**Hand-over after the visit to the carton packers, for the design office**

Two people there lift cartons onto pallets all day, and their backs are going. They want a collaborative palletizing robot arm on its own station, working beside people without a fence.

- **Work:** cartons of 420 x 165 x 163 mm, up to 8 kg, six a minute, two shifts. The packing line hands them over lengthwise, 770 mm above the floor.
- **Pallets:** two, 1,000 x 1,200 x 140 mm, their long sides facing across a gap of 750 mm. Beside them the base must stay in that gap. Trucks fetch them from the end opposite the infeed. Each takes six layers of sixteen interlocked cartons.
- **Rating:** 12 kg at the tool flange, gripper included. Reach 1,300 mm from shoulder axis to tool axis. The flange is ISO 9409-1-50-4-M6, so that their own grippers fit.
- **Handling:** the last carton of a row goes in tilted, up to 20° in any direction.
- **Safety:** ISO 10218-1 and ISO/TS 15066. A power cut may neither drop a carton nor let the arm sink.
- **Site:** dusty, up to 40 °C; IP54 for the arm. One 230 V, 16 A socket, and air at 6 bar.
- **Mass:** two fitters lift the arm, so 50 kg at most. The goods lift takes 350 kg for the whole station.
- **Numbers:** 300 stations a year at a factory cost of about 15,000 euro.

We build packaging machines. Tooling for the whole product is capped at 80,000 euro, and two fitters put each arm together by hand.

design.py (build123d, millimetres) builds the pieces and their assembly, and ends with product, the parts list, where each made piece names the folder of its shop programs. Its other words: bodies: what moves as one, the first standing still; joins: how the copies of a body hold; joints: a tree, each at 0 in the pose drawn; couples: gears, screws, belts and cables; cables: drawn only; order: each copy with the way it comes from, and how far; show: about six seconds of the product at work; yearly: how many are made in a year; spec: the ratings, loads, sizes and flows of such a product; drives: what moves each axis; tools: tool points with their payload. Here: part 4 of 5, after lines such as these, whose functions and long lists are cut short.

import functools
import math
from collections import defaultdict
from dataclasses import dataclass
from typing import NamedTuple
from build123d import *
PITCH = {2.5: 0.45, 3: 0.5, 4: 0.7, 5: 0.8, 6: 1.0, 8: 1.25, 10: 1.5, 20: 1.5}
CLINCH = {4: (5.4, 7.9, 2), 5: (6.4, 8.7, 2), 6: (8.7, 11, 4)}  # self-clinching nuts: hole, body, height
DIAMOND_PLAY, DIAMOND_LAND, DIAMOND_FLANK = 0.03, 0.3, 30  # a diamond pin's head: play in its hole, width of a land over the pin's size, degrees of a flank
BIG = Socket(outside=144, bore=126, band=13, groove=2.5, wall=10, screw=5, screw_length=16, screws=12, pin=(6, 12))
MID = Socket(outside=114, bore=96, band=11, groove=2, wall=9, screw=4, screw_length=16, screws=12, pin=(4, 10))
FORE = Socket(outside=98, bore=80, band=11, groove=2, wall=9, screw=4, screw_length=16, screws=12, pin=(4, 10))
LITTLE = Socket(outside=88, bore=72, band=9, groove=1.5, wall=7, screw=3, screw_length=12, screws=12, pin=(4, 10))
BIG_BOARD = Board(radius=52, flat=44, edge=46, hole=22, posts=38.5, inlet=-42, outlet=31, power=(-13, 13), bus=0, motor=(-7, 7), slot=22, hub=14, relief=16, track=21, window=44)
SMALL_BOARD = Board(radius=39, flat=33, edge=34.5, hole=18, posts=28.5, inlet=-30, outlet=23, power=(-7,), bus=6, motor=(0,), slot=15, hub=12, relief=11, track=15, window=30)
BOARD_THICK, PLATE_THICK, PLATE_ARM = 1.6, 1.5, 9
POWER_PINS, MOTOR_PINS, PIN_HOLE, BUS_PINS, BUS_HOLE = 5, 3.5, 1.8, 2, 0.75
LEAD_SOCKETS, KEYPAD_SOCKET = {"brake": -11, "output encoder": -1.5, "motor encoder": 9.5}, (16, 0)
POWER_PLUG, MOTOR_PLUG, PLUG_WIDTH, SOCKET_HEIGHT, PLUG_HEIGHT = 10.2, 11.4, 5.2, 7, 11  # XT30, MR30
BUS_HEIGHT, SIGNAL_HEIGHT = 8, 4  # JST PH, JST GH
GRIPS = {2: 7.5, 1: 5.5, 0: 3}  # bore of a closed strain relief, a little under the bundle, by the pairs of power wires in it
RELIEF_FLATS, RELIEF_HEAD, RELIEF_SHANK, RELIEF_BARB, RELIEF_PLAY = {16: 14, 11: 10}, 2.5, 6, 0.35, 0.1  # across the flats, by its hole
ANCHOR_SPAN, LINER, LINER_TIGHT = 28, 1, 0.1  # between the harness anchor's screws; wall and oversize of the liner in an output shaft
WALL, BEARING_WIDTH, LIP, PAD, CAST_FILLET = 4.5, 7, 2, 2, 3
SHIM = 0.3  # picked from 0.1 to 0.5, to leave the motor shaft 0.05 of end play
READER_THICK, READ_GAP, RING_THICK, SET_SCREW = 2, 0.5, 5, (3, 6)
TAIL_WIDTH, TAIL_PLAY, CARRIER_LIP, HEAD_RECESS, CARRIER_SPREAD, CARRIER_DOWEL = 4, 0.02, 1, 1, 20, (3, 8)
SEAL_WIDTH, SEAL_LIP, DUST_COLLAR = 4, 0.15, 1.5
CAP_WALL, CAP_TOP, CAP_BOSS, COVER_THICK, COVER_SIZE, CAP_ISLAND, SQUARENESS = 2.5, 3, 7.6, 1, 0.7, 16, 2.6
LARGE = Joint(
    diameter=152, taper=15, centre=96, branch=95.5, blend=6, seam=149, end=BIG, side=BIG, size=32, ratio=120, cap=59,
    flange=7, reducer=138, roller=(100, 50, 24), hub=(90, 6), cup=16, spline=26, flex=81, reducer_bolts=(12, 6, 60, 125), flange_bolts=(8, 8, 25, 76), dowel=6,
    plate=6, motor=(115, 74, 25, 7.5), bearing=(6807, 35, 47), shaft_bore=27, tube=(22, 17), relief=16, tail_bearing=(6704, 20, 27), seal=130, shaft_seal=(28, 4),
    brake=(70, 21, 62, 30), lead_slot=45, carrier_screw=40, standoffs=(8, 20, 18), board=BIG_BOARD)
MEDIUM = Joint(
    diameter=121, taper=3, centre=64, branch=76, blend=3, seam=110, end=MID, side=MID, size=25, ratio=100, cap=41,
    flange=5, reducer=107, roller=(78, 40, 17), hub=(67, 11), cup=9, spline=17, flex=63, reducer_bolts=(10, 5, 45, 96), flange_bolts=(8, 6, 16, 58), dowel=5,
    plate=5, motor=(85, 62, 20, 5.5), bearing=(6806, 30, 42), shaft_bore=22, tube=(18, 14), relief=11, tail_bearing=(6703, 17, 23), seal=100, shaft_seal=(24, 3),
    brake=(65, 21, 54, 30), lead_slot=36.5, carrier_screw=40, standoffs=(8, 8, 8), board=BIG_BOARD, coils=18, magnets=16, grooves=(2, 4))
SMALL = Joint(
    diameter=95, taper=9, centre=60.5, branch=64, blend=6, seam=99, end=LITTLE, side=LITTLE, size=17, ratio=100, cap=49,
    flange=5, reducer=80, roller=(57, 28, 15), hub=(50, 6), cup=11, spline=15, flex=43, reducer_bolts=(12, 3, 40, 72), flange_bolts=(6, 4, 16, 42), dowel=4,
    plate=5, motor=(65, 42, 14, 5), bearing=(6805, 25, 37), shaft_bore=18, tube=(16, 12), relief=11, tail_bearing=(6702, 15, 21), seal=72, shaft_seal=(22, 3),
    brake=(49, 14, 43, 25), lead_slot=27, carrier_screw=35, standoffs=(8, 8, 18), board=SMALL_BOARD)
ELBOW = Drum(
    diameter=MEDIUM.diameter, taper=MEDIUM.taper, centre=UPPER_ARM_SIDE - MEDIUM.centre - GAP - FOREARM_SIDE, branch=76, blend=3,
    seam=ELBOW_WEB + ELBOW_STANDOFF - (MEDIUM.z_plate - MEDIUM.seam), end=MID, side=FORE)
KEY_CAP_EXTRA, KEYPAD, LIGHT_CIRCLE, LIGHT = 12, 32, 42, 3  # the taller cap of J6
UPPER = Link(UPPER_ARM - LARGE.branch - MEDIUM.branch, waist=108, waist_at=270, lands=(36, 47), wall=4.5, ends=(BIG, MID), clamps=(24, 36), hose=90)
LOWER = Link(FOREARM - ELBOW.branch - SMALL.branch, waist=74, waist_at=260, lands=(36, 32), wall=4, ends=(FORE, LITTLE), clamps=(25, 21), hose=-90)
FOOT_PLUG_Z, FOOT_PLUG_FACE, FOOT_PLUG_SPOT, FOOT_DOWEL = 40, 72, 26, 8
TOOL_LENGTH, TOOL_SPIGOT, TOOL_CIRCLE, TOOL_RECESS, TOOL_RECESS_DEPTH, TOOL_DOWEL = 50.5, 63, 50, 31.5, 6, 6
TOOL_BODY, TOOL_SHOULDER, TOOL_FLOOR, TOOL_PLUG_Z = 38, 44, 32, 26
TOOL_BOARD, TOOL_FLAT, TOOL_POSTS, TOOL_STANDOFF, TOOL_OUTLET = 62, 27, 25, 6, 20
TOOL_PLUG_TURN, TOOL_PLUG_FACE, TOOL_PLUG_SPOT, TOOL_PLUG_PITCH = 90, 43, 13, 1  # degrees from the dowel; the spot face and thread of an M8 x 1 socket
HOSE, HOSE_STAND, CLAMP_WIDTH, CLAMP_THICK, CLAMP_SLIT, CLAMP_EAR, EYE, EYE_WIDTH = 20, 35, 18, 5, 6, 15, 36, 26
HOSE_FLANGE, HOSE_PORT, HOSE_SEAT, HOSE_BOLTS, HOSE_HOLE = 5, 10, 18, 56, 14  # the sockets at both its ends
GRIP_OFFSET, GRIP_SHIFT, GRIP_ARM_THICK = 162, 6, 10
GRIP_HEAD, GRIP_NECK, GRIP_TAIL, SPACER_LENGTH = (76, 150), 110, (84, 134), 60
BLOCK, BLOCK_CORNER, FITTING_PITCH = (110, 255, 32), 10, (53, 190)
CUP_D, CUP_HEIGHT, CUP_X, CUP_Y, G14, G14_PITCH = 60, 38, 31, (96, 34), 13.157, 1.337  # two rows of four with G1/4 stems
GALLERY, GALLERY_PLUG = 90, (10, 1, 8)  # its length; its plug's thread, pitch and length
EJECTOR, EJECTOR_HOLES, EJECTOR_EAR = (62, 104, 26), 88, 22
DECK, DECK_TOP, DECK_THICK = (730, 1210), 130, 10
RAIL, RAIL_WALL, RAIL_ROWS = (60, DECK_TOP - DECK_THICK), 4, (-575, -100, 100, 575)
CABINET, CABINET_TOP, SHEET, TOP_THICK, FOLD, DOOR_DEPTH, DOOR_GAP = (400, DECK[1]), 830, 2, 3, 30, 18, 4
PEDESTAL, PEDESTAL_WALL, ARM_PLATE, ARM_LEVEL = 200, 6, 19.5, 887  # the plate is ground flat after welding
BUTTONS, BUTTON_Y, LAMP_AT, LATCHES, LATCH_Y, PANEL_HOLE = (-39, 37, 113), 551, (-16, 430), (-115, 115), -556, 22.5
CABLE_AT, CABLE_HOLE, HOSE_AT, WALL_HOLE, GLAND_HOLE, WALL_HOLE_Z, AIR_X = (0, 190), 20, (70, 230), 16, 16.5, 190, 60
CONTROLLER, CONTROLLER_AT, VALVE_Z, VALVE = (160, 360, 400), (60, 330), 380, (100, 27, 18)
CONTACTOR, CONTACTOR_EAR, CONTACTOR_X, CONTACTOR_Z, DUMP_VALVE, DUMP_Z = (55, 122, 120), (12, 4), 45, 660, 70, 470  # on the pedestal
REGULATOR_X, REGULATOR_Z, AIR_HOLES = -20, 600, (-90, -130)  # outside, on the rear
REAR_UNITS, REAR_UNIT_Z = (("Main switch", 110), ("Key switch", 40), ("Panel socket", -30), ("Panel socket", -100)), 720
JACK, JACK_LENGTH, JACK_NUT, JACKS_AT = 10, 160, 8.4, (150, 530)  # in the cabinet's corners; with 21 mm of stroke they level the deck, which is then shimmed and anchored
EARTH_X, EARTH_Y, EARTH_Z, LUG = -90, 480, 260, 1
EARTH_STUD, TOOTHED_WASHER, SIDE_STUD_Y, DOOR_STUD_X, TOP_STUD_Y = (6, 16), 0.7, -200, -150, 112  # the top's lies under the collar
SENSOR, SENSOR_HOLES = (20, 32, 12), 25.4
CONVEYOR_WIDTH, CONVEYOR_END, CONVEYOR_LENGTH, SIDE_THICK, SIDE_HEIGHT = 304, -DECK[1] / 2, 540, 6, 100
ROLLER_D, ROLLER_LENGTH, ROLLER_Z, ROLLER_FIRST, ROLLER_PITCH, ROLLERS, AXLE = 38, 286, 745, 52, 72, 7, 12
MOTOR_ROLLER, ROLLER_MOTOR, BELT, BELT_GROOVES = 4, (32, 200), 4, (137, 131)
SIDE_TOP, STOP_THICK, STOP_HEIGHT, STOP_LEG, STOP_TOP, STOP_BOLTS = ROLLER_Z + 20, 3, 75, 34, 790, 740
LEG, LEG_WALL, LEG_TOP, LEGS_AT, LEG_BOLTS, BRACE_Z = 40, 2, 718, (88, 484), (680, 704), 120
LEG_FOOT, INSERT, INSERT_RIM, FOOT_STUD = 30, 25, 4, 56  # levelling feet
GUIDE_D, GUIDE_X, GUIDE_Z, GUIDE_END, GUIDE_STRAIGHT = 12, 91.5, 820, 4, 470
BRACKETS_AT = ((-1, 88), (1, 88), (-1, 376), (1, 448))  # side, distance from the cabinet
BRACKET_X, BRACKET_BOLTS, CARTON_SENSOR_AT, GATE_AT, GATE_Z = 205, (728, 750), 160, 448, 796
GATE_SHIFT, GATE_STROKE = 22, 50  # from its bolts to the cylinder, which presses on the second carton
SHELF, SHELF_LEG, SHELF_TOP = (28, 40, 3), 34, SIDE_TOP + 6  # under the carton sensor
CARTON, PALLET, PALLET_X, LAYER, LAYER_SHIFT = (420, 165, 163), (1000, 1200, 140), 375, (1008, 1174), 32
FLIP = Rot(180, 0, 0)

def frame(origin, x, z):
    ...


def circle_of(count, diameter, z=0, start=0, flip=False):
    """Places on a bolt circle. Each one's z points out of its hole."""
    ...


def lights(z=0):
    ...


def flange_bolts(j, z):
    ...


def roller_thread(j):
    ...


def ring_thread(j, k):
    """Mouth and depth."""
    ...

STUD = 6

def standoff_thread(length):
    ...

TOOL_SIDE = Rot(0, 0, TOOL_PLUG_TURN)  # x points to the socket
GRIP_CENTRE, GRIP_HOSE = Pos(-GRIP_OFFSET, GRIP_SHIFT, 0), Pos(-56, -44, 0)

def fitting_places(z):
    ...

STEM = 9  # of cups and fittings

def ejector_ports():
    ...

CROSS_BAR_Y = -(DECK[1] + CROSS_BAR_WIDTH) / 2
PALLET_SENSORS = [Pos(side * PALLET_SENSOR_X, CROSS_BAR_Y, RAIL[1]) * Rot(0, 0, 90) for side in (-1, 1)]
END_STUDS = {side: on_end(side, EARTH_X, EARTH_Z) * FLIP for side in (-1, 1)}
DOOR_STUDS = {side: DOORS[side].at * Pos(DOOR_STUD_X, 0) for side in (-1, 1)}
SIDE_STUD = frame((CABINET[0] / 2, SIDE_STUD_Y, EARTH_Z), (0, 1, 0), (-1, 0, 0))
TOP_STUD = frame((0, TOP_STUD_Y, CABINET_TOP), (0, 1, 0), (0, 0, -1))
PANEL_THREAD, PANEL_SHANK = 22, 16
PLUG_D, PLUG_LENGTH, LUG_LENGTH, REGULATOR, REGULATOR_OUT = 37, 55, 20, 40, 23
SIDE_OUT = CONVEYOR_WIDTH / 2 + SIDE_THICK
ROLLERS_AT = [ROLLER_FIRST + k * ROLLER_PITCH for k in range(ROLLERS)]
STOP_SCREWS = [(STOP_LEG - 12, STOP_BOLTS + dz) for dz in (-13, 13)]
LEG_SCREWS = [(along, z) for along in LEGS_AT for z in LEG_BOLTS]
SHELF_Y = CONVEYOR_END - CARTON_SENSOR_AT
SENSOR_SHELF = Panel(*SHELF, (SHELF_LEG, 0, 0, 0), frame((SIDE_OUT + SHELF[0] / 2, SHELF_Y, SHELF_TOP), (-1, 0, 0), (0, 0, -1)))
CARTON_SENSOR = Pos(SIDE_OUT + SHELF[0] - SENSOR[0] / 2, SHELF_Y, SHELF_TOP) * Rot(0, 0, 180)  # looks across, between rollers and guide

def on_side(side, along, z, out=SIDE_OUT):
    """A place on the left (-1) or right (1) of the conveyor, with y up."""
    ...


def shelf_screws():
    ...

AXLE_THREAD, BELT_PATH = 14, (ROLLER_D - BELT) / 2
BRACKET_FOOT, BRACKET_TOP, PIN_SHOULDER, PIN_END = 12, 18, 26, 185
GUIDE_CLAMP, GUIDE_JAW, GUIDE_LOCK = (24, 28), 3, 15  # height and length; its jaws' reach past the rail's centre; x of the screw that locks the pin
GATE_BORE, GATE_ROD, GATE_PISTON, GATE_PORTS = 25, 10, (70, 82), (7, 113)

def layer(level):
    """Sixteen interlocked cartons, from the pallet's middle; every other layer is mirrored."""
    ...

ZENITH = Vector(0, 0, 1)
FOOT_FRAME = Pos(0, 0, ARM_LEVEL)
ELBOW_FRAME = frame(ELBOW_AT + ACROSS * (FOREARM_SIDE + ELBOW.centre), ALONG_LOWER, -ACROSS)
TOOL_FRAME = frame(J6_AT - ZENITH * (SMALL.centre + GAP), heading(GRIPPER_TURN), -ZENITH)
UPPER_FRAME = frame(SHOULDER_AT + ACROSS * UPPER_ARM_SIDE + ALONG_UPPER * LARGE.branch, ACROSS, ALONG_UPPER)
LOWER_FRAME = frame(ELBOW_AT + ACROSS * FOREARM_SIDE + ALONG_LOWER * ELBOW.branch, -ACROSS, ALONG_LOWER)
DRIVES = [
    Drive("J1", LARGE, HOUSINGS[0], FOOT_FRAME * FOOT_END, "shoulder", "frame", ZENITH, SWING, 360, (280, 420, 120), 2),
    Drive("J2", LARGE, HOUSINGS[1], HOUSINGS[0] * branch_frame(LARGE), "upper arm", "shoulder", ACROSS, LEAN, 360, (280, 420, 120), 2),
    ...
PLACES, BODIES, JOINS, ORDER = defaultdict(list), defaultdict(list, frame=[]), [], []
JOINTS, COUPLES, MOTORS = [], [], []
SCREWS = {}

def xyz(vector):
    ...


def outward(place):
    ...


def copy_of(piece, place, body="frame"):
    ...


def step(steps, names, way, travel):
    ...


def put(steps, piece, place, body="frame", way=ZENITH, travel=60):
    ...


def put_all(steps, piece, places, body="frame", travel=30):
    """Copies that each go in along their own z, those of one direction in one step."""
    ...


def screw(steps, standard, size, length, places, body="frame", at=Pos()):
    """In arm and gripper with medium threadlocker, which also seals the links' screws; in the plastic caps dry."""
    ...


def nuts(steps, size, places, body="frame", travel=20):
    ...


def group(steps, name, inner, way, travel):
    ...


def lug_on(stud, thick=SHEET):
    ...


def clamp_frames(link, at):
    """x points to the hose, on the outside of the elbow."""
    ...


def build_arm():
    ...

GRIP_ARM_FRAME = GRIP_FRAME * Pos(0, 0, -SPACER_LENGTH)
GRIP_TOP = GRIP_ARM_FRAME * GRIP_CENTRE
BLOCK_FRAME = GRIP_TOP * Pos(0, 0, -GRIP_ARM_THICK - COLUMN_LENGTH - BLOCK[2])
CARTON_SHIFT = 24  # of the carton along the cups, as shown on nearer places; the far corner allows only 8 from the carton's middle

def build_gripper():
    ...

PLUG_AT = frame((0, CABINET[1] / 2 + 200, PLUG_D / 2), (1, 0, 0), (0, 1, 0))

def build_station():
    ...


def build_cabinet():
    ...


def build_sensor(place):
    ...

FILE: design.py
GATE_FRAME = on_side(-1, GATE_AT + GATE_SHIFT, GATE_Z, SIDE_OUT + SIDE_THICK)


def build_conveyor():
    """A motor roller drives the others by round belts. It runs on for a second after the sensor sees a carton, which then stands at the stop."""
    east, north, sides = Vector(1, 0, 0), Vector(0, 1, 0), (-1, 1)
    for along in LEGS_AT:
        steps, y = [], CONVEYOR_END - along
        stands = [Pos(side * (CONVEYOR_WIDTH - LEG) / 2, y, 0) * Rot(0, 0, 90 - 90 * side) for side in sides]
        legs = [put(steps, "Conveyor leg", stand * Pos(0, 0, LEG_FOOT)) for stand in stands]
        for side, leg in zip(sides, legs):
            inside = nuts([], 6, [on_side(side, along, z, CONVEYOR_WIDTH / 2 - LEG_WALL) * FLIP for z in LEG_BOLTS])
            steps.append({"put": inside, "path": [[-12 * side, 0, 0], [0, 0, 120]]})
            JOINS.extend([nut, leg, "weld"] for nut in inside)  # tacked through the open top
        braces = [put(steps, "Conveyor brace", frame((LEG - CONVEYOR_WIDTH / 2, y, z), north, east), way=north) for z in (BRACE_Z, LEG_BOLTS[0] - 80)]
        JOINS.extend([brace, leg, "weld"] for brace in braces for leg in legs)  # MAG fillets
        for stand, leg in zip(stands, legs):
            JOINS.append([put(steps, "Tube insert", stand * Pos(0, 0, LEG_FOOT), way=-ZENITH), leg, "press"])
            nuts(steps, JACK, [stand * Pos(0, 0, LEG_FOOT - INSERT_RIM) * FLIP])
            put(steps, "Levelling foot", stand, way=-ZENITH)
        group(ORDER, f"trestle {along}", steps, -north, 60)
    for side in sides:
        put(ORDER, "Conveyor side", on_side(-1, 0, 0, CONVEYOR_WIDTH / 2 if side < 0 else -SIDE_OUT), way=east * side)
        screw(ORDER, "ISO7380", 6, 12, [on_side(side, *spot) for spot in STOP_SCREWS])
        screw(ORDER, "ISO4762", 6, 16, [on_side(side, *spot) for spot in LEG_SCREWS])
    rollers = {}
    for k, along in enumerate(ROLLERS_AT, 1):
        place, name, piece = on_side(1, along, ROLLER_Z, 0), f"roller {k}", "Motor roller" if k == MOTOR_ROLLER else "Roller"
        axle, rollers[k] = copy_of(f"{piece} axle", place), copy_of(piece, place, name)
        step(ORDER, [axle, rollers[k]], ZENITH, 50)
        screw(ORDER, "ISO7380", 6, 16, [on_side(side, along, ROLLER_Z) for side in sides])
        JOINTS.append({"name": name, "type": "hinge", "on": "frame", "moves": name, "at": xyz(place.position), "axis": [-1, 0, 0]})
        if k == MOTOR_ROLLER:
            MOTORS.append({"joint": name, "by": [axle, rollers[k]], "rated": 0.6, "peak": 1.5, "speed": 900})
    for k, along in enumerate(ROLLERS_AT[:-1], 1):
        belt = copy_of("Round belt", on_side(1, along + ROLLER_PITCH / 2, ROLLER_Z, BELT_GROOVES[k % 2]))
        ORDER.append({"put": [belt], "in_place": "wound"})  # cord, welded to a loop in place
        follower, driver = (k, k + 1) if k < MOTOR_ROLLER else (k + 1, k)
        COUPLES.append({"follows": f"roller {follower}", "drive": f"roller {driver}", "between": [rollers[follower], rollers[driver]], "belt": belt})

    spots = [Pos(0, CONVEYOR_END - along, 0) * Rot(0, 0, 90 - 90 * side) for side, along in BRACKETS_AT]
    for spot, (side, along) in zip(spots, BRACKETS_AT):
        put(ORDER, "Guide bracket", spot, way=east * side)
        screw(ORDER, "ISO7380", 6, 20, [on_side(side, along, z, SIDE_OUT + BRACKET_FOOT) for z in BRACKET_BOLTS])
    for side in sides:
        guide = []
        put(guide, "Guide rail", Pos(side * GUIDE_X, CONVEYOR_END - GUIDE_END, GUIDE_Z) * Rot(0, 90 - 90 * side, 0))
        for spot in [spot for spot, (hand, _) in zip(spots, BRACKETS_AT) if hand == side][::-1]:
            put(guide, "Guide clamp", spot * Pos(GUIDE_X, 0, GUIDE_Z), way=north, travel=GUIDE_STRAIGHT)
        group(ORDER, f"guide {side}", guide, ZENITH, 60)
    put_all(ORDER, "Guide pin", [spot * Pos(GUIDE_X, 0, GUIDE_Z) * Rot(0, 90, 0) for spot in spots], travel=140)
    screw(ORDER, "ISO7380", 5, 10, [spot * Pos(GUIDE_X + GUIDE_LOCK, 0, GUIDE_Z + GUIDE_CLAMP[0] / 2 + 2) for spot in spots])  # their tips lock the pins
    put_all(ORDER, "Star knob", [spot * Pos(BRACKET_X, 0, GUIDE_Z + GUIDE_D / 2) for spot in spots])
    put(ORDER, "Sensor shelf", SENSOR_SHELF.at, way=east)
    screw(ORDER, "ISO7380", 4, 8, shelf_screws())
    build_sensor(CARTON_SENSOR)

    gate = []
    put(gate, "Gate plate", on_side(-1, GATE_AT, 0))
    step(gate, [copy_of("Gate cylinder", GATE_FRAME), copy_of("Gate rod", GATE_FRAME, "gate")], -east, 60)
    nuts(gate, PANEL_THREAD, [GATE_FRAME * Pos(0, 0, -SIDE_THICK) * FLIP], travel=55)
    JOINTS.append({"name": "gate", "type": "slide", "on": "frame", "moves": "gate", "at": xyz(GATE_FRAME.position), "axis": [1, 0, 0], "range": [0, GATE_STROKE], "holds_by": "load"})
    group(ORDER, "gate", gate, -east, 60)
    screw(ORDER, "ISO7380", 6, 12, [on_side(-1, GATE_AT, z, SIDE_OUT + SIDE_THICK) for z in BRACKET_BOLTS])


def bears_on(upper, lower):
    """Whether two cartons overlap, seen from above."""
    def half(place):
        return [size / 2 for size in (CARTON[:2] if abs(Plane(place).x_dir.X) > 0.5 else CARTON[1::-1])]

    return all(abs(apart) < a + b - 20 for apart, a, b in zip(upper.position - lower.position, half(upper), half(lower)))


def stack_work():
    """A full stack on the right; on the left two layers and the start of a third."""
    for side, layers in ((1, 6), (-1, 3)):
        middle = Pos(side * (PALLET_X + PALLET[0] / 2), 0, 0)
        pallet, below = put(ORDER, "Pallet", middle, way=Vector(0, 1, 0)), {}
        for level in range(layers):
            places = layer(level)
            if (side, level) == (-1, 2):
                places = [places[k] for k in (2, 3, 8, 9, 12)]
            cartons = {copy_of("Carton", middle * place): place for place in places}
            step(ORDER, list(cartons), ZENITH, 20)
            for carton, place in cartons.items():
                JOINS.extend([carton, under, "rests"] for under in [name for name in below if bears_on(place, below[name])] or [pallet])
            below = cartons
    put(ORDER, "Carton", BLOCK_FRAME * Pos(0, CARTON_SHIFT, -CUP_HEIGHT - CARTON[2]) * Rot(0, 0, 90), "tool", -ZENITH, 20)


build_station()
build_cabinet()
build_conveyor()
build_arm()
build_gripper()
stack_work()


# ================================================================ pieces
def made(folder, material, finish):
    return {"folder": folder, "material": material, "finish": finish}


def bought(name, finish, grams, *threads, **more):
    return {"bought": name, "finish": finish, "grams": grams, **({"threads": list(threads)} if threads else {}), **more}


def thread(male, size, place, length, pitch=None):
    """It begins at place and runs along that place's -z."""
    return {"male": male, "d": size, "pitch": pitch or PITCH[size], "from": xyz(place.position), "to": xyz((place * Pos(0, 0, -length)).position)}


# The foundry heat treats the castings to T6, before they are machined.
CASTING, STEEL, ALUMINIUM, SHEET_STEEL = "aluminium A356", "mild steel S235", "aluminium 6061-T6", "steel DC01"
WHITE, GREY, BLUE, CABINET_GREY, DECK_GREY = "#f1efea", "#98999d", "#27336e", "#c4cdcb", "#a9a8a4"
# Grams of the reducer's five parts, stator, rotor, brake and bearing
CATALOGUE = {
    32: ((880, 1130, 850, 110, 230), 1000, 330, 400, 27, "850 W 3.4 N m 2400 rpm", "4 N m"),
    25: ((400, 500, 380, 60, 130), 390, 285, 340, 24, "600 W 1.9 N m 3000 rpm", "3 N m"),
    17: ((170, 220, 170, 30, 50), 220, 70, 120, 21, "200 W 0.6 N m 3000 rpm", "0.8 N m")}


def joint_pieces(j):
    n, number = j.size, j.bearing[0]
    gear, stator, rotor, brake, bearing, power, holding = CATALOGUE[n]
    reducer = f"strain wave reducer size {n}, {j.ratio}:1, for {float(holding.split()[0]) * j.ratio:.0f} N m when braked, hollow, with crossed roller bearing and shaft seal"
    motor, stopper = f"frameless brushless motor {j.motor[0]} x {j.motor[2]}, 48 V {power}", f"spring-applied disc brake {j.brake[0]}, 48 V {holding}"
    fast, slow = f"magnetic ring encoder, incremental, bore {j.track_seat}, 3.3 V", f"magnetic ring encoder, absolute 19 bit with turn counter, bore {j.tube_seat}, 3.3 V"
    balls = "BEARING 6805" if number == 6805 else f"ball bearing {number}-2RS, {j.bearing[1]} x {j.bearing[2]} x {BEARING_WIDTH}"
    tail = "thin ball bearing {}-2RS, {} x {} x {}".format(*j.tail_bearing, TAIL_WIDTH)
    return {
        f"Housing {n}": made(f"housing_{n}", CASTING, f"{WHITE if j is SMALL else GREY} paint"),
        f"Cap {n}": made(f"cap_{n}", "PC-ABS", f"{'#b2b5b3' if j is SMALL else WHITE} plastic"),
        f"Screw cover {n}": made(f"screw_cover_{n}", "PC", f"{'#a5a8a6' if j is SMALL else '#dedbd6'} plastic"),
        f"Cap gasket {n}": made(f"cap_gasket_{n}", "foam", "grey rubber"),  # closed-cell EPDM
        f"Output flange {n}": made(f"output_flange_{n}", "aluminium 7075-T6", "grey anodised aluminium"),
        f"Output shaft {n}": made(f"output_shaft_{n}", "stainless steel 304", "stainless steel"),
        f"Bearing plate {n}": made(f"bearing_plate_{n}", ALUMINIUM, "aluminium"),
        f"Encoder carrier {n}": made(f"encoder_carrier_{n}", ALUMINIUM, "aluminium"),
        f"Motor shaft {n}": made(f"motor_shaft_{n}", "alloy steel 42CrMo4", "steel"),
        f"Circular spline {n}": bought(reducer, "blackened steel", gear[0]),
        f"Crossed roller outer {n}": bought(reducer, "steel", gear[1]),
        f"Crossed roller inner {n}": bought(reducer, "steel", gear[2], *[thread(False, j.flange_bolts[1], place, roller_thread(j)) for place in flange_bolts(j, j.z_hub)]),
        f"Flexspline {n}": bought(reducer, "steel", gear[3]),
        f"Wave generator {n}": bought(reducer, "steel", gear[4]),
        f"Shaft seal {n}": bought(reducer, "black rubber", 1.5, material="rubber FKM"),
        f"Stator {n}": bought(motor, "copper", stator),
        f"Rotor {n}": bought(motor, "nickel", rotor),
        f"Bearing {number} inner": bought(balls, "steel", round(0.35 * bearing)),
        f"Bearing {number} outer": bought(balls, "steel", round(0.65 * bearing)),
        f"Bearing {j.tail_bearing[0]} inner": bought(tail, "steel", 2),
        f"Bearing {j.tail_bearing[0]} outer": bought(tail, "steel", 3),
        f"Shim {j.bearing[2]}": bought(f"bearing shim ring {j.bearing[2] - 2 * LIP} x {j.bearing[2]} x {SHIM}", "steel", 0.6),
        f"Brake {n}": bought(stopper, "blackened steel", brake),
        f"Brake disc {n}": bought(stopper, "steel", round(brake / 10)),
        f"Motor encoder {n}": bought(fast, "green plastic", 10),
        f"Motor encoder ring {n}": bought(fast, "blackened steel", 18, thread(False, SET_SCREW[0], *ring_thread(j, 0))),
        f"Output encoder {n}": bought(slow, "green plastic", 9),
        f"Output encoder ring {n}": bought(slow, "blackened steel", 18, thread(False, SET_SCREW[0], *ring_thread(j, 1))),
        f"Shaft liner {n}": bought(f"PTFE tube {j.tube[1]} x {LINER}, cut to length and flared", "white plastic", round(j.tube[1] * j.z_board / 150), material="PTFE"),
        f"Flange seal {n}": bought(f"rotary lip seal {j.seal} x {j.reducer} x {SEAL_WIDTH}", "black rubber", round(j.seal / 10), material="rubber NBR")}


def rubber(name):
    return bought(name, "black rubber", 3, material="rubber EPDM")


def panel_thread():
    return thread(True, PANEL_THREAD, Pos(), PANEL_SHANK, 1.5)


NUT_THREAD = thread(False, PANEL_THREAD, FLIP, 6, 1.5)
AXLE_THREADS = [thread(False, 6, end * Pos(0, 0, CONVEYOR_WIDTH / 2), AXLE_THREAD) for end in (Pos(), FLIP)]
IDLER, DRIVER = "grooved conveyor roller 38 x 286 with ball bearings", "grooved motor roller 38 x 286, with gearbox and driver, 24 V 15 W, 0.6 N m, 0.3 m/s"
PIECES = {
    **joint_pieces(LARGE), **joint_pieces(MEDIUM), **joint_pieces(SMALL),
    "Foot": made("foot", CASTING, f"{GREY} paint"),
    "Foot cover": made("foot_cover", ALUMINIUM, "aluminium"),
    "Upper arm": made("upper_arm", CASTING, f"{GREY} paint"),
    "Elbow housing": made("elbow_housing", CASTING, f"{WHITE} paint"),
    "Forearm": made("forearm", CASTING, f"{WHITE} paint"),
    "Tool flange": made("tool_flange", ALUMINIUM, "aluminium"),
    "Key cap": made("key_cap", "PC-ABS", "#b2b5b3 plastic"),
    "Key cover": made("key_cover", "PC", "#a5a8a6 plastic"),
    "Drive board large": made("drive_board_large", "FR4", "green plastic"),
    "Drive board small": made("drive_board_small", "FR4", "green plastic"),
    "Tool board": made("tool_board", "FR4", "green plastic"),
    "Cable plate large": made("cable_plate_large", "aluminium 5052-H32", "aluminium"),
    "Cable plate small": made("cable_plate_small", "aluminium 5052-H32", "aluminium"),
    "Heat bridge": made("heat_bridge", ALUMINIUM, "aluminium"),
    "Thermal pad": made("thermal_pad", "silicone", "grey rubber"),  # soft gap filler sheet with ceramic, 6 W/m K
    **{f"Harness anchor {hole}": made(f"harness_anchor_{hole}", "aluminium 5052-H32", "aluminium") for hole in RELIEF_FLATS},
    "Band 144": made("band_144", "silicone", f"{BLUE} plastic"),
    "Band 114": made("band_114", "silicone", f"{BLUE} plastic"),
    "Band 98": made("band_98", "silicone", "#a9aaad plastic"),
    "Band 88": made("band_88", "silicone", f"{BLUE} plastic"),
    "Band 88 grey": made("band_88", "silicone", "#a9aaad plastic"),
    **{f"Harness bracket {k.bore}": made(f"harness_bracket_{k.bore}", "aluminium 5052-H32", "aluminium") for k in (BIG, MID, FORE, LITTLE)},
    **{f"Hose clamp {k.outside}": made(f"hose_clamp_{k.outside}", "PA12", "black plastic") for k in (BIG, MID, FORE, LITTLE)},
    "Gripper arm": made("gripper_arm", ALUMINIUM, "black anodised"),
    "Gripper spacer": made("gripper_spacer", ALUMINIUM, "black anodised"),
    "Gripper column": made("gripper_column", ALUMINIUM, "black anodised"),
    "Cup block": made("cup_block", ALUMINIUM, "black anodised"),
    "Deck rail": made("deck_rail", STEEL, f"{DECK_GREY} paint"),
    "Deck tie": made("deck_tie", STEEL, f"{DECK_GREY} paint"),
    "Cross bar": made("cross_bar", STEEL, f"{DECK_GREY} paint"),
    "Anchor sleeve": made("anchor_sleeve", STEEL, f"{DECK_GREY} paint"),
    "Anchor lug": made("anchor_lug", STEEL, f"{DECK_GREY} paint"),
    "Floor plate": made("floor_plate", STEEL, f"{DECK_GREY} paint"),
    "Pedestal": made("pedestal", STEEL, "#6d6b6a paint"),
    "Arm plate": made("arm_plate", STEEL, "#8b8988 paint"),
    "Cabinet front": made("cabinet_front", SHEET_STEEL, f"{CABINET_GREY} paint"),
    "Cabinet rear": made("cabinet_rear", SHEET_STEEL, f"{CABINET_GREY} paint"),
    "Cabinet side": made("cabinet_side", SHEET_STEEL, f"{CABINET_GREY} paint"),
    "Cabinet door": made("cabinet_door", SHEET_STEEL, f"{CABINET_GREY} paint"),
    "Top panel": made("top_panel", STEEL, f"{CABINET_GREY} paint"),
    "Collar": made("collar", STEEL, "black paint"),
    "Door keeper": made("door_keeper", STEEL, "black paint"),
    "Sensor shelf": made("sensor_shelf", STEEL, "zinc steel"),
    "Conveyor stop": made("conveyor_stop", STEEL, "zinc steel"),
    "Conveyor side": made("conveyor_side", STEEL, "zinc steel"),
    "Conveyor leg": made("conveyor_leg", STEEL, f"{DECK_GREY} paint"),
    "Conveyor brace": made("conveyor_brace", STEEL, f"{DECK_GREY} paint"),
    "Guide rail": made("guide_rail", "stainless steel 304", "stainless steel"),
    "Gate plate": made("gate_plate", STEEL, "zinc steel"),
    "Keypad": bought("hand-guiding keypad 32, five keys, 3.3 V", "black plastic", 12),
    "Light": {"bought": "LED 3", "finish": "#35e0a0 plastic"},
    **{f"Power {half}": bought("XT30 plug and board socket, 2 poles, 15 A, 30 A peak", "yellow plastic", 1) for half in ("socket", "plug")},
    **{f"Motor {half}": bought("MR30 plug and board socket, 3 poles, 15 A, 30 A peak", "yellow plastic", 1.5) for half in ("socket", "plug")},
    "Arm socket": bought("circular socket M20, 48 V 30 A, 60 A peak, and five signal pins", "nickel", 60, thread(True, 20, Pos(), 10)),
    "Tool socket": bought("sensor socket M8 x 1, 8 pins, 24 V 1 A, sealed under its shoulder", "nickel", 6, thread(True, 8, Pos(), 8, TOOL_PLUG_PITCH)),
    **{f"Strain relief {hole}x{GRIPS[pairs]}": bought(
        f"snap-in strain relief clip for a {hole} x {RELIEF_FLATS[hole]} hole, closes to {GRIPS[pairs]}", "black plastic", round(hole / 8), material="PA6")
       for hole, pairs in ((16, 2), (16, 1), (11, 1), (11, 0))},
    "Wall grommet": rubber("grommet 16 x 2"),
    "Cable grommet": rubber("grommet 20 x 3"),
    "Hose socket": bought(f"flanged socket for {HOSE} mm corrugated hose, with locking clip and side port", "black plastic", 18),
    "Mains gland": {"bought": "GLAND M16", "finish": "black plastic"},
    "Mains plug": bought("mains plug CEE 7/7, 230 V 16 A, with earth", "black plastic", 60),
    "Earth lug": bought("ring terminal M6 for 2.5 mm2 earth wire", "nickel", 2),
    "Earth stud": {"bought": "STUD M{}x{}".format(*EARTH_STUD)},
    "Toothed washer M6": bought("serrated lock washer DIN 6798 A 6.4", "zinc steel", 0.4),
    "Filter regulator": bought("filter regulator G1/4 with shut-off valve and wall bracket, 6 bar", "grey paint", 290),
    "Gate valve": bought("5/3 solenoid valve 24 V 2 W, both outlets vented without power, with pressure reducer, 1.5 bar", "grey paint", 140),
    "Dump valve": bought("3/2 solenoid valve 24 V 2 W, shut and vented without power", "grey paint", 90),
    "Contactor": bought("contactor, 48 V DC 65 A, coil 24 V 4 W with suppressor, two mirror contacts", "grey plastic", 930),
    "Gallery plug": bought("screw plug DIN 906 M10 x 1, with sealant", "blackened steel", 3, thread(True, GALLERY_PLUG[0], Pos(), GALLERY_PLUG[2], GALLERY_PLUG[1])),
    "Suction cup": bought(f"bellows suction cup {CUP_D}, G1/4", "black rubber", 40, thread(True, G14, FLIP, STEM, G14_PITCH), material="rubber NBR"),
    "Fitting": bought("push-in fitting G1/4 for 6 mm tube, with vacuum-saving valve", "chrome", 22, thread(True, G14, Pos(), STEM, G14_PITCH)),
    "Ejector": bought("vacuum ejector 6 bar, with normally open 24 V valve, blow-off, check valve, vacuum switch and four ports", "black plastic", 320),
    "Controller": bought(
        "robot controller, 230 V in; out 48 V 30 A (60 A peak), twice 48 V 2 A and 24 V 4 A; with fuses, earth bar, fan, brake resistor, buffer and two safety relays with instant and timed contacts",
        "dark grey paint", 12000),
    "Main switch": bought("lockable main switch for a 22 mm hole, two poles, 230 V 16 A", "#c8402a plastic", 90, panel_thread()),
    "Key switch": bought("key switch 22 mm, spring return, one break and one make contact, 48 V 2 A", "black plastic", 60, panel_thread()),
    "Panel socket": bought("panel socket 22 mm, 12 pins, 24 V", "nickel", 40, panel_thread()),
    "Start button": bought("push button 22 mm, 24 V", "#1f7a4d plastic", 35, panel_thread()),
    "Stop button": bought("emergency stop button 22 mm, two break contacts, 24 V", "#c8402a plastic", 50, panel_thread()),
    "Signal lamp": bought("LED signal lamp 22 mm, 24 V 1 W", "#2fe6b0 plastic", 45, panel_thread()),
    "Latch": bought("quarter-turn latch 22 mm", "chrome", 50, panel_thread()),
    "Latch cam": bought("cam nut for quarter-turn latch", "zinc steel", 18, NUT_THREAD),
    "Nut M22": bought("lock nut M22 x 1.5", "nickel", 9, NUT_THREAD),
    "Sensor": bought("diffuse photoelectric sensor, 24 V", "#2a6fae plastic", 20),
    "Roller": bought(IDLER, "zinc steel", 380),
    "Roller axle": bought(IDLER, "zinc steel", 260, *AXLE_THREADS),
    "Motor roller": bought(DRIVER, "zinc steel", 450),
    "Motor roller axle": bought(DRIVER, "zinc steel", 750, *AXLE_THREADS),
    "Round belt": bought("round belt 4, polyurethane", "black rubber", 4, material="TPU"),
    "Bar cap": bought("ribbed end cap for rectangular tube 120 x 40 x 3", "grey plastic", 30),
    "Tube insert": bought("threaded insert M10 for square tube 40 x 2", "black plastic", 45, thread(False, JACK, Pos(0, 0, INSERT), INSERT + INSERT_RIM)),
    "Levelling foot": bought("levelling foot 40, M10", "zinc steel", 70, thread(True, JACK, Pos(0, 0, FOOT_STUD), FOOT_STUD - 13)),
    "Guide bracket": bought("conveyor guide rail bracket for 12 mm pins", "black plastic", 150, thread(False, 8, Pos(BRACKET_X, 0, GUIDE_Z + BRACKET_TOP), BRACKET_TOP - GUIDE_D / 2)),

    "Star knob": bought("star knob 54, M8 x 16", "black plastic", 30, thread(True, 8, FLIP, 16)),
    "Guide clamp": bought(
        "guide rail clamp for 12 mm rod", "black plastic", 25, thread(False, 8, Pos(PIN_SHOULDER, 0, 0) * Rot(0, 90, 0), PIN_SHOULDER - GUIDE_D / 2),
        thread(False, 5, Pos(GUIDE_LOCK, 0, GUIDE_CLAMP[0] / 2), GUIDE_CLAMP[0] / 2 - 4)),
    "Guide pin": bought("guide rail adjusting pin 12 x 180, M8", "stainless steel", 150, thread(True, 8, Pos(0, 0, PIN_SHOULDER + 1), PIN_SHOULDER + 1 - GUIDE_D / 2)),
    "Gate cylinder": bought("round air cylinder 25 x 50, ISO 6432, with rod pad", "white paint", 180, panel_thread()),
    "Gate rod": bought("round air cylinder 25 x 50, ISO 6432, with rod pad", "chrome", 90),
    "Pallet": bought("pallet 1000 x 1200", "pine", 22000, prop=True),
    "Carton": bought("carton 420 x 165 x 163", "#b98a5e paint", 3000, prop=True),
    **{f"Standoff M3x{length}": bought(f"hexagon standoff M3 x {length}, male-female", "brass", round(length / 5), thread(True, 3, Pos(), STUD), thread(False, 3, Pos(0, 0, length), standoff_thread(length))) for length in (6, 8, 18, 20, 30, 45)},
    **{f"Dowel {size}": {"bought": f"ISO2338 {size}"} for size in ("3x8", "4x10", "6x12", "6x16", "8x20")},
    **{
        f"Diamond pin {size}": bought(f"diamond dowel pin {size} x {2 * size}, hardened and ground, shank r6, head {size - DIAMOND_PLAY:g}", "steel", grams)
        for size, grams in ((4, 0.7), (5, 1.3), (6, 2.3))},
    **{f"Clinch nut M{size}": {"bought": f"CLINCH M{size}"} for size in CLINCH},
    "Lock nut M4": {"bought": "ISO10511 M4"},
    "Nut M6": {"bought": "ISO4032 M6"},
    "Nut M10": {"bought": "ISO4032 M10"},
    "Jack screw": {"bought": f"ISO4017 M{JACK}x{JACK_LENGTH}"},
    "Set screw M3x6": {"bought": "ISO4026 M3x6"},
    "Nut M16": {"bought": "ISO4035 M16x1.5"},
    "Washer M8": {"bought": "ISO7089 M8"},
    **{piece: {"bought": f"{standard} M{size}x{length}"} for piece, (standard, size, length) in SCREWS.items()}}


# ================================================================ cables
# Rails. 230 V, 10 A: from the plug through gland and main switch to the controller, whose fuse protects it. The controller's 24 V, 4 A is split in two:
# - CONTROL: buttons, lamp, sensors, safety relays, the contactors' coils, and the rear's sockets for pendant and packing line. It feeds no drive.
# - CONVEYOR, fused at 2 A, through the instant contacts of both safety relays: the only source of motor roller, gate valve and dump valve, each by its lead.
# Three rails of 48 V go by the arm cable and the foot's socket from board to board:
# - MOTOR, 30 A, tripping at 60 A: the bridges alone. From the supply and its brake resistor it passes both contactors in series, and comes back to the arm cable's
#   socket. The supply ramps up once they have closed. Each board has a suppressor on it and measures it.
#   Two pairs of 2.5 mm2 and two XT30 side by side to J3, one such pair to J4; behind J4's 15 A fuse, 1.5 mm2.
# - LOGIC, fused at 2 A and buffered: each board's 3.3 V for processors and encoders, and the tool board's 24 V. It lies in the signal cable, with ground and CAN.
# - HOLD, fused at 2 A and buffered, through the timed contacts of both safety relays, in the same cable: the only source of the brake coils and of the gates' 12 V.
# Earth: by the cord to the controller's earth bar, and from there by a wire of 2.5 mm2 each to the deck and to a bare stud on front, rear, side, top and both doors.
# The arm stands on bare faces, and is bolted in bare threads.
# Motors: three half bridges on the joint's board, by the motor leads. J1 to J3 are wound in two like halves, each with three leads and an MR30 of its own.
# J1 and J2: 0.175 N m/A, 0.14 ohm; 19.4 A rated and 29 A peak, which is 9.7 and 14.5 A a plug; rated torque at 2,400 rpm takes 47 V.
# J3: 0.13 N m/A, 0.25 ohm, 22 A peak; at 3,000 rpm, 45 V. Wrist: 0.13 N m/A, 1.3 ohm, 7 A peak; at 3,000 rpm, 47 V.
# Harness: a strain relief grips it at each end of every hollow shaft and link. In a shaft the wires lie loose, 2 mm longer than the way, and take the twist there.
# Each joint has two channels. The drive's processor reads the motor encoder and two phase currents; a monitor, with its own clock and bus transceiver, reads
# the output encoder and the third. They compare speed and torque, and each can take the torque off and close the brake alone.
# Brakes: two switches in series on the board, by the brake lead. Encoders: the board's two encoder sockets, each by its flat cable.
# Keypad: J6's board, by the key lead; the lights hang on the keypad. Ejector valve and vacuum switch: 24 V from the tool board, by the tool lead.
# Stop button: two break contacts to the safety relays. CONVEYOR opens at once: the roller is dead, and both valves vent the gate's cylinder. The arm slows down
# for 0.5 s; then, whatever the processors do, the relays open HOLD and drop both contactors, so that gates and bridges are dead and the brakes close.
# They reset only through a mirror contact of each contactor. The ejector's valve falls open, and the carton stays on the cups.
# Key switch: its break contact opens the contactors' coils. Its make contact feeds HOLD through their second mirror contacts, so only once both have opened
# MOTOR; then the brake that is picked on the pendant opens, to free someone by hand. Sensors: the controller's inputs.
# Air: 6 bar through the filter regulator, and by a tube in the hose to the ejector. At 0.5 bar of vacuum each of the eight cups holds 90 N;
# with 8 kg at 1.36 m, a stop from J1's full speed asks 38 N of the worst one.
# The gate's air passes the dump valve; the gate valve gives its cylinder 1.5 bar, or 74 N. A cable that is drawn as one holds all the cores of its circuit
CABLES = []
HEAVY_WIRE, WRIST_WIRE, SIGNAL_CABLE = 2.7, 2.4, 3.2
BUNDLE = {2: 4.8, 1: 3.1, 0: 0}  # the circle that the wires lie on, by the pairs of power wires


def run(body, at, *points):
    return [(body, (at * Pos(*point)).position) for point in points]


def route(diameter, finish, corners, bend=4):
    """A cable along straight runs, with its corners rounded to so many diameters."""
    spots = [spot for _, spot in corners]
    ways = [(b - a).normalized() for a, b in zip(spots, spots[1:])]
    through = [[corners[0][0], xyz(spots[0]), xyz(ways[0])]]
    for k in range(1, len(spots) - 1):
        body, turn = corners[k][0], math.radians(ways[k - 1].get_angle(ways[k]))
        room = min((spots[k] - spots[i]).length * (0.95 if i in (0, len(spots) - 1) else 0.49) for i in (k - 1, k + 1))
        back = min(max(bend * diameter * math.tan(turn / 2), diameter), room)
        through += [[body, xyz(spots[k] - ways[k - 1] * back), xyz(ways[k - 1])], [body, xyz(spots[k] + ways[k] * back), xyz(ways[k])]]
    CABLES.append({"d": diameter, "finish": finish, "through": through + [[corners[-1][0], xyz(spots[-1]), xyz(ways[-1])]]})


def sweep_through(diameter, finish, points):
    """A hose in free bows; a point may bring its own direction."""
    spots = [point[1] for point in points]
    ways = [point[2] if len(point) > 2 else spots[min(k + 1, len(spots) - 1)] - spots[max(k - 1, 0)] for k, point in enumerate(points)]
    CABLES.append({"d": diameter, "finish": finish, "through": [[point[0], xyz(point[1]), xyz(way.normalized())] for point, way in zip(points, ways)]})


class Lead(NamedTuple):
    finish: str
    y: float  # of its plug on the board
    top: float  # of that plug, over the board's underside
    lane: Vector  # in the round bundle


def wires(board, pairs):
    """A harness of so many pairs of power wires, and the signal cable."""
    leads = [(y + side * POWER_PINS / 2, finish, PLUG_HEIGHT) for y in board.power[:pairs] for finish, side in (("red plastic", -1), ("black plastic", 1))]
    leads = sorted([*leads, (board.bus, "#d8c23a plastic", BUS_HEIGHT)])
    lanes = sorted((place.position for place in circle_of(len(leads), BUNDLE[pairs])), key=lambda lane: lane.Y)
    return [Lead(finish, y, BOARD_THICK + height, lane) for lane, (y, finish, height) in zip(lanes, leads)]


def bow(j):
    """z of the wires where they turn down into their plugs."""
    return j.z_plate + 9.5


def crest(j):
    """z of the bundle over its strain relief."""
    return min(j.z_plate + 15, j.seam + j.cap - CAP_TOP - 3.5)


def through_shaft(drive, wire):
    """From the output flange's strain relief through the lined shaft, in which it twists, and the cable plate's strain relief to the board."""
    j, x, (u, v, _) = drive.joint, drive.joint.board.inlet, wire.lane
    start, end, over = j.z_tip + RELIEF_SHANK + 4, j.z_plate - RELIEF_SHANK - 8, crest(j) + u
    twist = (drive.at.inverse() * drive.out_at).orientation.Z
    free = [wire.lane.rotate(Axis.Z, twist * (1 - share)) + Vector(0, 0, start + (end - start) * share) for share in (1 / 3, 2 / 3)]
    outer = run(drive.output, drive.out_at, (u, v, start), free[0])
    return outer + run(drive.case, drive.at, free[1], (u, v, end), (u, v, over), (x, wire.y, over), (x, wire.y, j.z_board + wire.top))


def through_branch(drive, wire, side=1):
    """From the board past its flat edge, and out through the branch and the strain relief in it."""
    j, x, y, u, v = drive.joint, drive.joint.board.outlet, wire.y, wire.lane.X, side * wire.lane.Y
    past, clear, level = j.board.flat + 4, j.motor[0] / 2 + WALL + 4 + u, j.centre + u
    return run(
        drive.case, drive.at, (x, y, j.z_board + wire.top), (x, y, bow(j)), (past, y, bow(j)), (past, y, j.z_board - 6),
        (clear, v, level + 24), (clear, v, max(level, j.centre)), (j.branch - 2, v, level))


def same_side(first, then):
    """Keeps a wire on its side of the bundle where two housings face opposite ways."""
    return math.copysign(1, Plane(first).y_dir.dot(Plane(then).y_dir))


def lay_harness():
    j1, j2, j3, j4, j5, j6 = DRIVES

    def lay(wire, power, corners):
        route(SIGNAL_CABLE if wire.top < PLUG_HEIGHT else power, wire.finish, corners, bend=3.2)

    def branch(drive, wire, then):
        return through_branch(drive, wire, same_side(drive.at, then.out_at))

    for wire in wires(BIG_BOARD, 2):
        u, v, _ = wire.lane
        plug = run("frame", FOOT_FRAME, (u, FOOT_PLUG_FACE - 10, FOOT_PLUG_Z + v), (u, v, FOOT_PLUG_Z + v))
        lay(wire, HEAVY_WIRE, plug + through_shaft(j1, wire))
        lay(wire, HEAVY_WIRE, branch(j1, wire, j2) + through_shaft(j2, wire)[1:])
        lay(wire, HEAVY_WIRE, through_branch(j2, wire) + through_branch(j3, wire, -1)[::-1])
    for first, wire in zip(wires(BIG_BOARD, 1), wires(SMALL_BOARD, 1)):
        u, v = wire.lane.X, -wire.lane.Y
        spare, level = crest(MEDIUM) - MEDIUM.seam + ELBOW.seam - u, ELBOW.centre + u
        elbow = run("forearm", ELBOW_FRAME, (u, v, spare), (28 - u, v, spare), (28 - u, v, level - 6), (ELBOW.branch - 25, v, level), (ELBOW.branch, v, level))
        lay(wire, HEAVY_WIRE, through_shaft(j3, first)[::-1] + elbow + through_branch(j4, wire)[::-1])
        lay(wire, WRIST_WIRE, through_shaft(j4, wire)[:0:-1] + branch(j5, wire, j4)[::-1])
        lay(wire, WRIST_WIRE, through_shaft(j5, wire)[:0:-1] + branch(j6, wire, j5)[::-1])
    tool_top = TOOL_FLOOR - TOOL_STANDOFF - BOARD_THICK
    for wire in wires(SMALL_BOARD, 0):  # behind the last strain relief its loose cores lie in a loop of 50 mm, for plugging; drawn straight
        lay(wire, SIGNAL_CABLE, through_shaft(j6, wire)[::-1] + run("tool", TOOL_FRAME, (0, 0, tool_top - BUS_HEIGHT)))

    for drive in DRIVES:
        j, board = drive.joint, drive.joint.board
        top, wire, riser = j.z_board + BOARD_THICK, {32: 2.2, 25: 1.8, 17: 1.3}[j.size], min(j.radius - 11, board.leads + 16)

        def pair(name, diameter, finishes, radius, z):
            """Two leads side by side, out from radius, up past the board's edge, and down into their socket."""
            for finish, x in zip(finishes, (LEAD_SOCKETS[name] - 0.7, LEAD_SOCKETS[name] + 0.7)):
                out, over = -board.edge - 3, top + SIGNAL_HEIGHT
                route(diameter, finish, run(drive.case, drive.at, (x, -math.sqrt(radius**2 - x**2), z), (x, out, z), (x, out, over + 5), (x, -board.leads, over + 5), (x, -board.leads, over)))

        for middle in board.motor:
            for k, finish in enumerate(("red plastic", "#d8c23a plastic", "black plastic"), -1):
                x, plug = middle + k * MOTOR_PINS, top + PLUG_HEIGHT
                rise = [(0.75 * x, j.lead_slot, j.z_stack_end + j.motor[3]), (0.75 * x, j.lead_slot, j.z_rear + 5), (x, riser, j.z_encoder), (x, riser, bow(j))]
                route(wire, finish, run(drive.case, drive.at, *rise, (x, board.leads, bow(j)), (x, board.leads, plug)))
        pair("brake", 1.2, ("blue plastic",) * 2, j.brake[0] / 2, j.z_rear + 8)
        pair("motor encoder", 0.5, ("white plastic", "grey plastic"), j.brake[0] / 2, j.z_encoder + 1)  # flat: supply and signals
        pair("output encoder", 0.5, ("white plastic", "grey plastic"), board.head, j.z_carrier + 0.5)

    top, (x, y) = SMALL.seam + SMALL.cap + KEY_CAP_EXTRA, KEYPAD_SOCKET
    keys, legs, past, over = top - COVER_THICK - 7, top - CAP_TOP - 5, TOOL_FLAT + 3, tool_top - SIGNAL_HEIGHT
    for side in (-1, 1):
        route(1.2, "grey plastic", run(j6.case, j6.at, (11, side, keys), (11, side, keys - 8), (x, y + side, keys - 14), (x, y + side, SMALL.z_board + BOARD_THICK + SIGNAL_HEIGHT)))
        route(1.6, "grey plastic", run(
            "tool", TOOL_FRAME * TOOL_SIDE, (TOOL_PLUG_FACE - 8, side, TOOL_PLUG_Z), (past, side, TOOL_PLUG_Z), (past, side, over - 5), (TOOL_OUTLET, side, over - 5), (TOOL_OUTLET, side, over)))
        for light in lights():
            route(0.6, "red plastic" if side > 0 else "black plastic", run(j6.case, j6.at * light, (1.25 * side, 0, legs), (1.25 * side, 0, legs - 4 - side), (-8, side, legs - 4 - side), (-8, side, keys)))


def lay_dress_pack():
    """The eye at the wrist holds the hose. It slides in the other three, so that the elbow's arch trades length with the shoulder's loop.

    It has slack for the work on both pallets, not for the arm's full turns or an elbow folded more than 30° backward: the controller must bar both while it is fitted.
    """
    def eyes(link, at, body):
        return [(body, (place * Pos(socket.outside / 2 + HOSE_STAND, 0, 0)).position, outward(at)) for socket, place in zip(link.ends, clamp_frames(link, at))]

    def world(body, *points):
        return [(body, Vector(point)) for point in points]

    rise = [("frame", Vector(*HOSE_AT, z), ZENITH) for z in (CABINET_TOP + HOSE_SEAT, CABINET_TOP + 2 * HOSE_SEAT)]
    loop = world("frame", (92, 120, 945), (135, -36, 950)) + world("shoulder", (180, -168, 950), (262, -228, 965), (348, -170, 1000), (305, -100, 1025), (205, -108, 1062))
    arch = world("upper arm", (36, -163, 1700)) + world("forearm", (-45, -133, 1765), (-135, -131, 1750))
    bow = world("forearm", (-607, -298, 1522)) + world("wrist 1", (-662, -368, 1545)) + world("wrist 2", (-690, -456, 1535), (-697, -495, 1455))
    end = [("tool", (GRIP_ARM_FRAME * GRIP_HOSE * Pos(0, 0, z)).position, -ZENITH) for z in (70, HOSE_SEAT)]
    sweep_through(HOSE, "black rubber", rise + loop + eyes(UPPER, UPPER_FRAME, "upper arm") + arch + eyes(LOWER, LOWER_FRAME, "forearm") + bow + end)

    mouth = EJECTOR[2] + 6
    port = run("tool", GRIP_ARM_FRAME * GRIP_HOSE, (0, 0, HOSE_PORT), (0, 62, HOSE_PORT), (-12, 66, mouth + 40))
    route(8, "black plastic", port + run("tool", GRIP_TOP, (20, 0, mouth + 40), (20, 0, mouth)))
    for port, cup in zip(ejector_ports(), fitting_places(BLOCK[2] + 21)):
        start, end = (GRIP_TOP * port * Pos(0, 0, 6)).position, (BLOCK_FRAME * cup).position
        crest = (start + end) / 2
        sweep_through(6, "black plastic", [("tool", start, ZENITH), ("tool", Vector(crest.X, crest.Y, start.Z + 34), end - start - ZENITH * (end.Z - start.Z)), ("tool", Vector(end.X, end.Y, start.Z), -ZENITH), ("tool", end, -ZENITH)])
    socket = TOOL_PLUG_FACE + 7
    high, low = TOOL_LENGTH - TOOL_PLUG_Z + SPACER_LENGTH, EJECTOR[2] / 2
    route(4, "black rubber", run("tool", GRIP_ARM_FRAME, (0, -socket, high), (0, -socket - 18, high), (0, -72, low), (-80, -72, low), (-100, -30, low), (EJECTOR[0] / 2 - GRIP_OFFSET, -30, low)))


def lay_station_cables():
    def lead(diameter, finish, *points):
        route(diameter, finish, run("frame", Pos(), *points))

    def earth(lug, *points):
        route(3.6, "#9bc53d plastic", run("frame", lug, (LUG_LENGTH, 0, 2.6), (LUG_LENGTH + 20, 0, 2.6)) + run("frame", Pos(), *points))

    (x, y), top, plug = CONTROLLER_AT, DECK_TOP + CONTROLLER[2], ARM_LEVEL + FOOT_PLUG_Z
    rear, front, low = CABINET[1] / 2, -CABINET[1] / 2, WALL_HOLE_Z
    switch, inside = REAR_UNITS[0][1], rear - 28
    lead(9, "black rubber", (switch, inside, REAR_UNIT_Z - 8), (switch, inside, 500), (0, rear - 60, low + 110), (0, rear - 60, low), (0, rear + 90, low), (0, rear + 90, PLUG_D / 2), xyz(PLUG_AT.position))
    for k, (_, px) in enumerate(REAR_UNITS):
        lead(4 if k else 9, "grey plastic" if k else "black rubber", (px, rear - 40, REAR_UNIT_Z), (px, y + 170, REAR_UNIT_Z), (switch - 38 * k, y + 170, top + 60), (switch - 38 * k, y + 170, top))
    near, edge, back = x - CONTROLLER[0] / 2, y - CONTROLLER[1] / 2, y + CONTROLLER[1] / 2
    earth(Pos(EARTH_X, EARTH_Y, DECK_TOP), (near - 25, EARTH_Y, DECK_TOP + 40), (near, EARTH_Y, DECK_TOP + 40))
    earth(lug_on(END_STUDS[1]), (near + 30, rear - 20, EARTH_Z), (near + 30, back, EARTH_Z))
    earth(lug_on(END_STUDS[-1]), (115, front + 40, EARTH_Z), (115, edge, EARTH_Z))
    earth(lug_on(SIDE_STUD), (130, 0, EARTH_Z), (130, edge, EARTH_Z))
    earth(lug_on(TOP_STUD, TOP_THICK), (80, 170, CABINET_TOP - 30), (110, 260, CABINET_TOP - 60), (110, 260, top))
    for side, rise, at in ((-1, 60, 260), (1, 380, 300)):  # each hangs in a loop, so that its door can be lifted out and set down
        earth(lug_on(DOOR_STUDS[side]), (-165, side * 260, low - 30), (-165, rise, low - 30), (-70, at, 345), (near, at, 345))
    under, over, poles, coils = CONTACTOR_Z - CONTACTOR[1] / 2, CONTACTOR_Z + CONTACTOR[1] / 2, PEDESTAL / 2 + 85, PEDESTAL / 2 + 60
    lead(6, "red plastic", (CONTACTOR_X, poles, over), (CONTACTOR_X, poles, over + 45), (0, coils, over + 45), (-CONTACTOR_X, poles, over + 45), (-CONTACTOR_X, poles, over))
    for diameter, finish, at in ((6, "red plastic", poles), (5, "grey plastic", coils)):  # MOTOR, 10 mm2; coil and mirror contacts
        lead(diameter, finish, (CONTACTOR_X, at, under), (CONTACTOR_X, at, top))
        lead(diameter, finish, (-CONTACTOR_X, at, under), (-CONTACTOR_X, at, top - 30), (near, at, top - 30))
    lead(12, "black rubber", (*CABLE_AT, top), (*CABLE_AT, plug), (0, FOOT_PLUG_FACE + 28, plug))

    line, ports, valve, high = rear + REGULATOR_OUT, REGULATOR / 2 + 8, -(PEDESTAL + VALVE[2]) / 2, REGULATOR_Z + 140
    main, pilot = AIR_HOLES
    lead(8, "blue plastic", (AIR_X, rear + 200, 4), (AIR_X, line, 4), (AIR_X, line, REGULATOR_Z), (REGULATOR_X + ports, line, REGULATOR_Z))
    lead(8, "blue plastic", (REGULATOR_X - ports, line, REGULATOR_Z), (main + 14, line, REGULATOR_Z), (main, line - 8, REGULATOR_Z), (main, HOSE_AT[1], REGULATOR_Z), (main, HOSE_AT[1], high), (*HOSE_AT, high),
         (*HOSE_AT, CABINET_TOP + HOSE_SEAT))
    lead(4, "blue plastic", (REGULATOR_X, line + ports, REGULATOR_Z), (REGULATOR_X, line + 46, REGULATOR_Z), (pilot, line + 46, REGULATOR_Z), (pilot, 0, REGULATOR_Z), (valve, 0, DUMP_Z + 60),
         (valve, 0, DUMP_Z + VALVE[1] / 2 + 8))
    lead(4, "blue plastic", (valve, 0, DUMP_Z - VALVE[1] / 2 - 8), (valve, 0, VALVE_Z + VALVE[1] / 2 + 8))
    lead(4, "grey plastic", (valve, DUMP_VALVE / 2, DUMP_Z), (valve, 220, DUMP_Z), (near, 220, DUMP_Z))
    lead(4, "grey plastic", (valve, VALVE[0] / 2, VALVE_Z), (valve, 200, VALVE_Z), (near, 200, VALVE_Z))
    for side, port in zip((1, -1), GATE_PORTS):
        mouth, lane, under = (GATE_FRAME * Pos(0, -14, port)).position, -AIR_X + 2.5 * side, SIDE_TOP - SIDE_HEIGHT - 15 + 5 * side
        lead(4, "blue plastic", (valve, 9 * side, VALVE_Z - VALVE[1] / 2 - 8), (valve, 9 * side, 260 - 10 * side), (valve, -200, 260 - 10 * side), (lane, front + 90, low), (lane, front - 30, low),
             (lane, front - 30, under), (lane, mouth.Y + 35, under), (mouth.X, mouth.Y + 35, under), (mouth.X, mouth.Y, mouth.Z - 50), xyz(mouth))

    for k, (px, py) in enumerate([*((px, BUTTON_Y) for px in BUTTONS), LAMP_AT]):
        lead(4, "grey plastic", (px, py, CABINET_TOP - 40), (px, py, top + 170), (25 * k + 5, y + 150, top + 50), (25 * k + 5, y + 150, top))
    bar = RAIL[1] + 2
    for side, place in zip((-1, 1), PALLET_SENSORS):
        px, inside = place.position.X, [(3 * side, front + 60, low), (130, -200, low + 10 * side), (130, edge, low + 10 * side)]
        lead(4, "black rubber", (px + side * SENSOR[1] / 2, CROSS_BAR_Y, bar + 4), (px + side * 55, CROSS_BAR_Y, bar + 4), (px + side * 45, CROSS_BAR_Y - 6, bar + 55), (px - side * 30, CROSS_BAR_Y - 12, bar + 45),
             (px - side * 60, CROSS_BAR_Y - 12, bar), (40 * side, CROSS_BAR_Y - 12, bar), (3 * side, CROSS_BAR_Y - 16, low - 25), (3 * side, CROSS_BAR_Y - 16, low), *inside)
    out, tail, eye = CARTON_SENSOR.position.X, SHELF_Y - SENSOR[1] / 2, SHELF_TOP + SENSOR[2] / 2
    lead(4, "black rubber", (out, tail, eye), (out, tail - 25, eye), (out, tail - 25, 600), (0, tail - 25, low + 4), (0, front + 60, low + 4), (130, -200, low + 20), (130, edge, low + 20))
    out, tail = ROLLER_LENGTH / 2 + 6, CONVEYOR_END - ROLLERS_AT[MOTOR_ROLLER - 1]
    lead(4, "black rubber", (out, tail, ROLLER_Z - AXLE / 2), (out, tail, 600), (AIR_X, tail + 100, low), (AIR_X, front + 60, low), (120, -200, low + 30), (120, edge, low + 30))


lay_harness()
lay_dress_pack()
lay_station_cables()
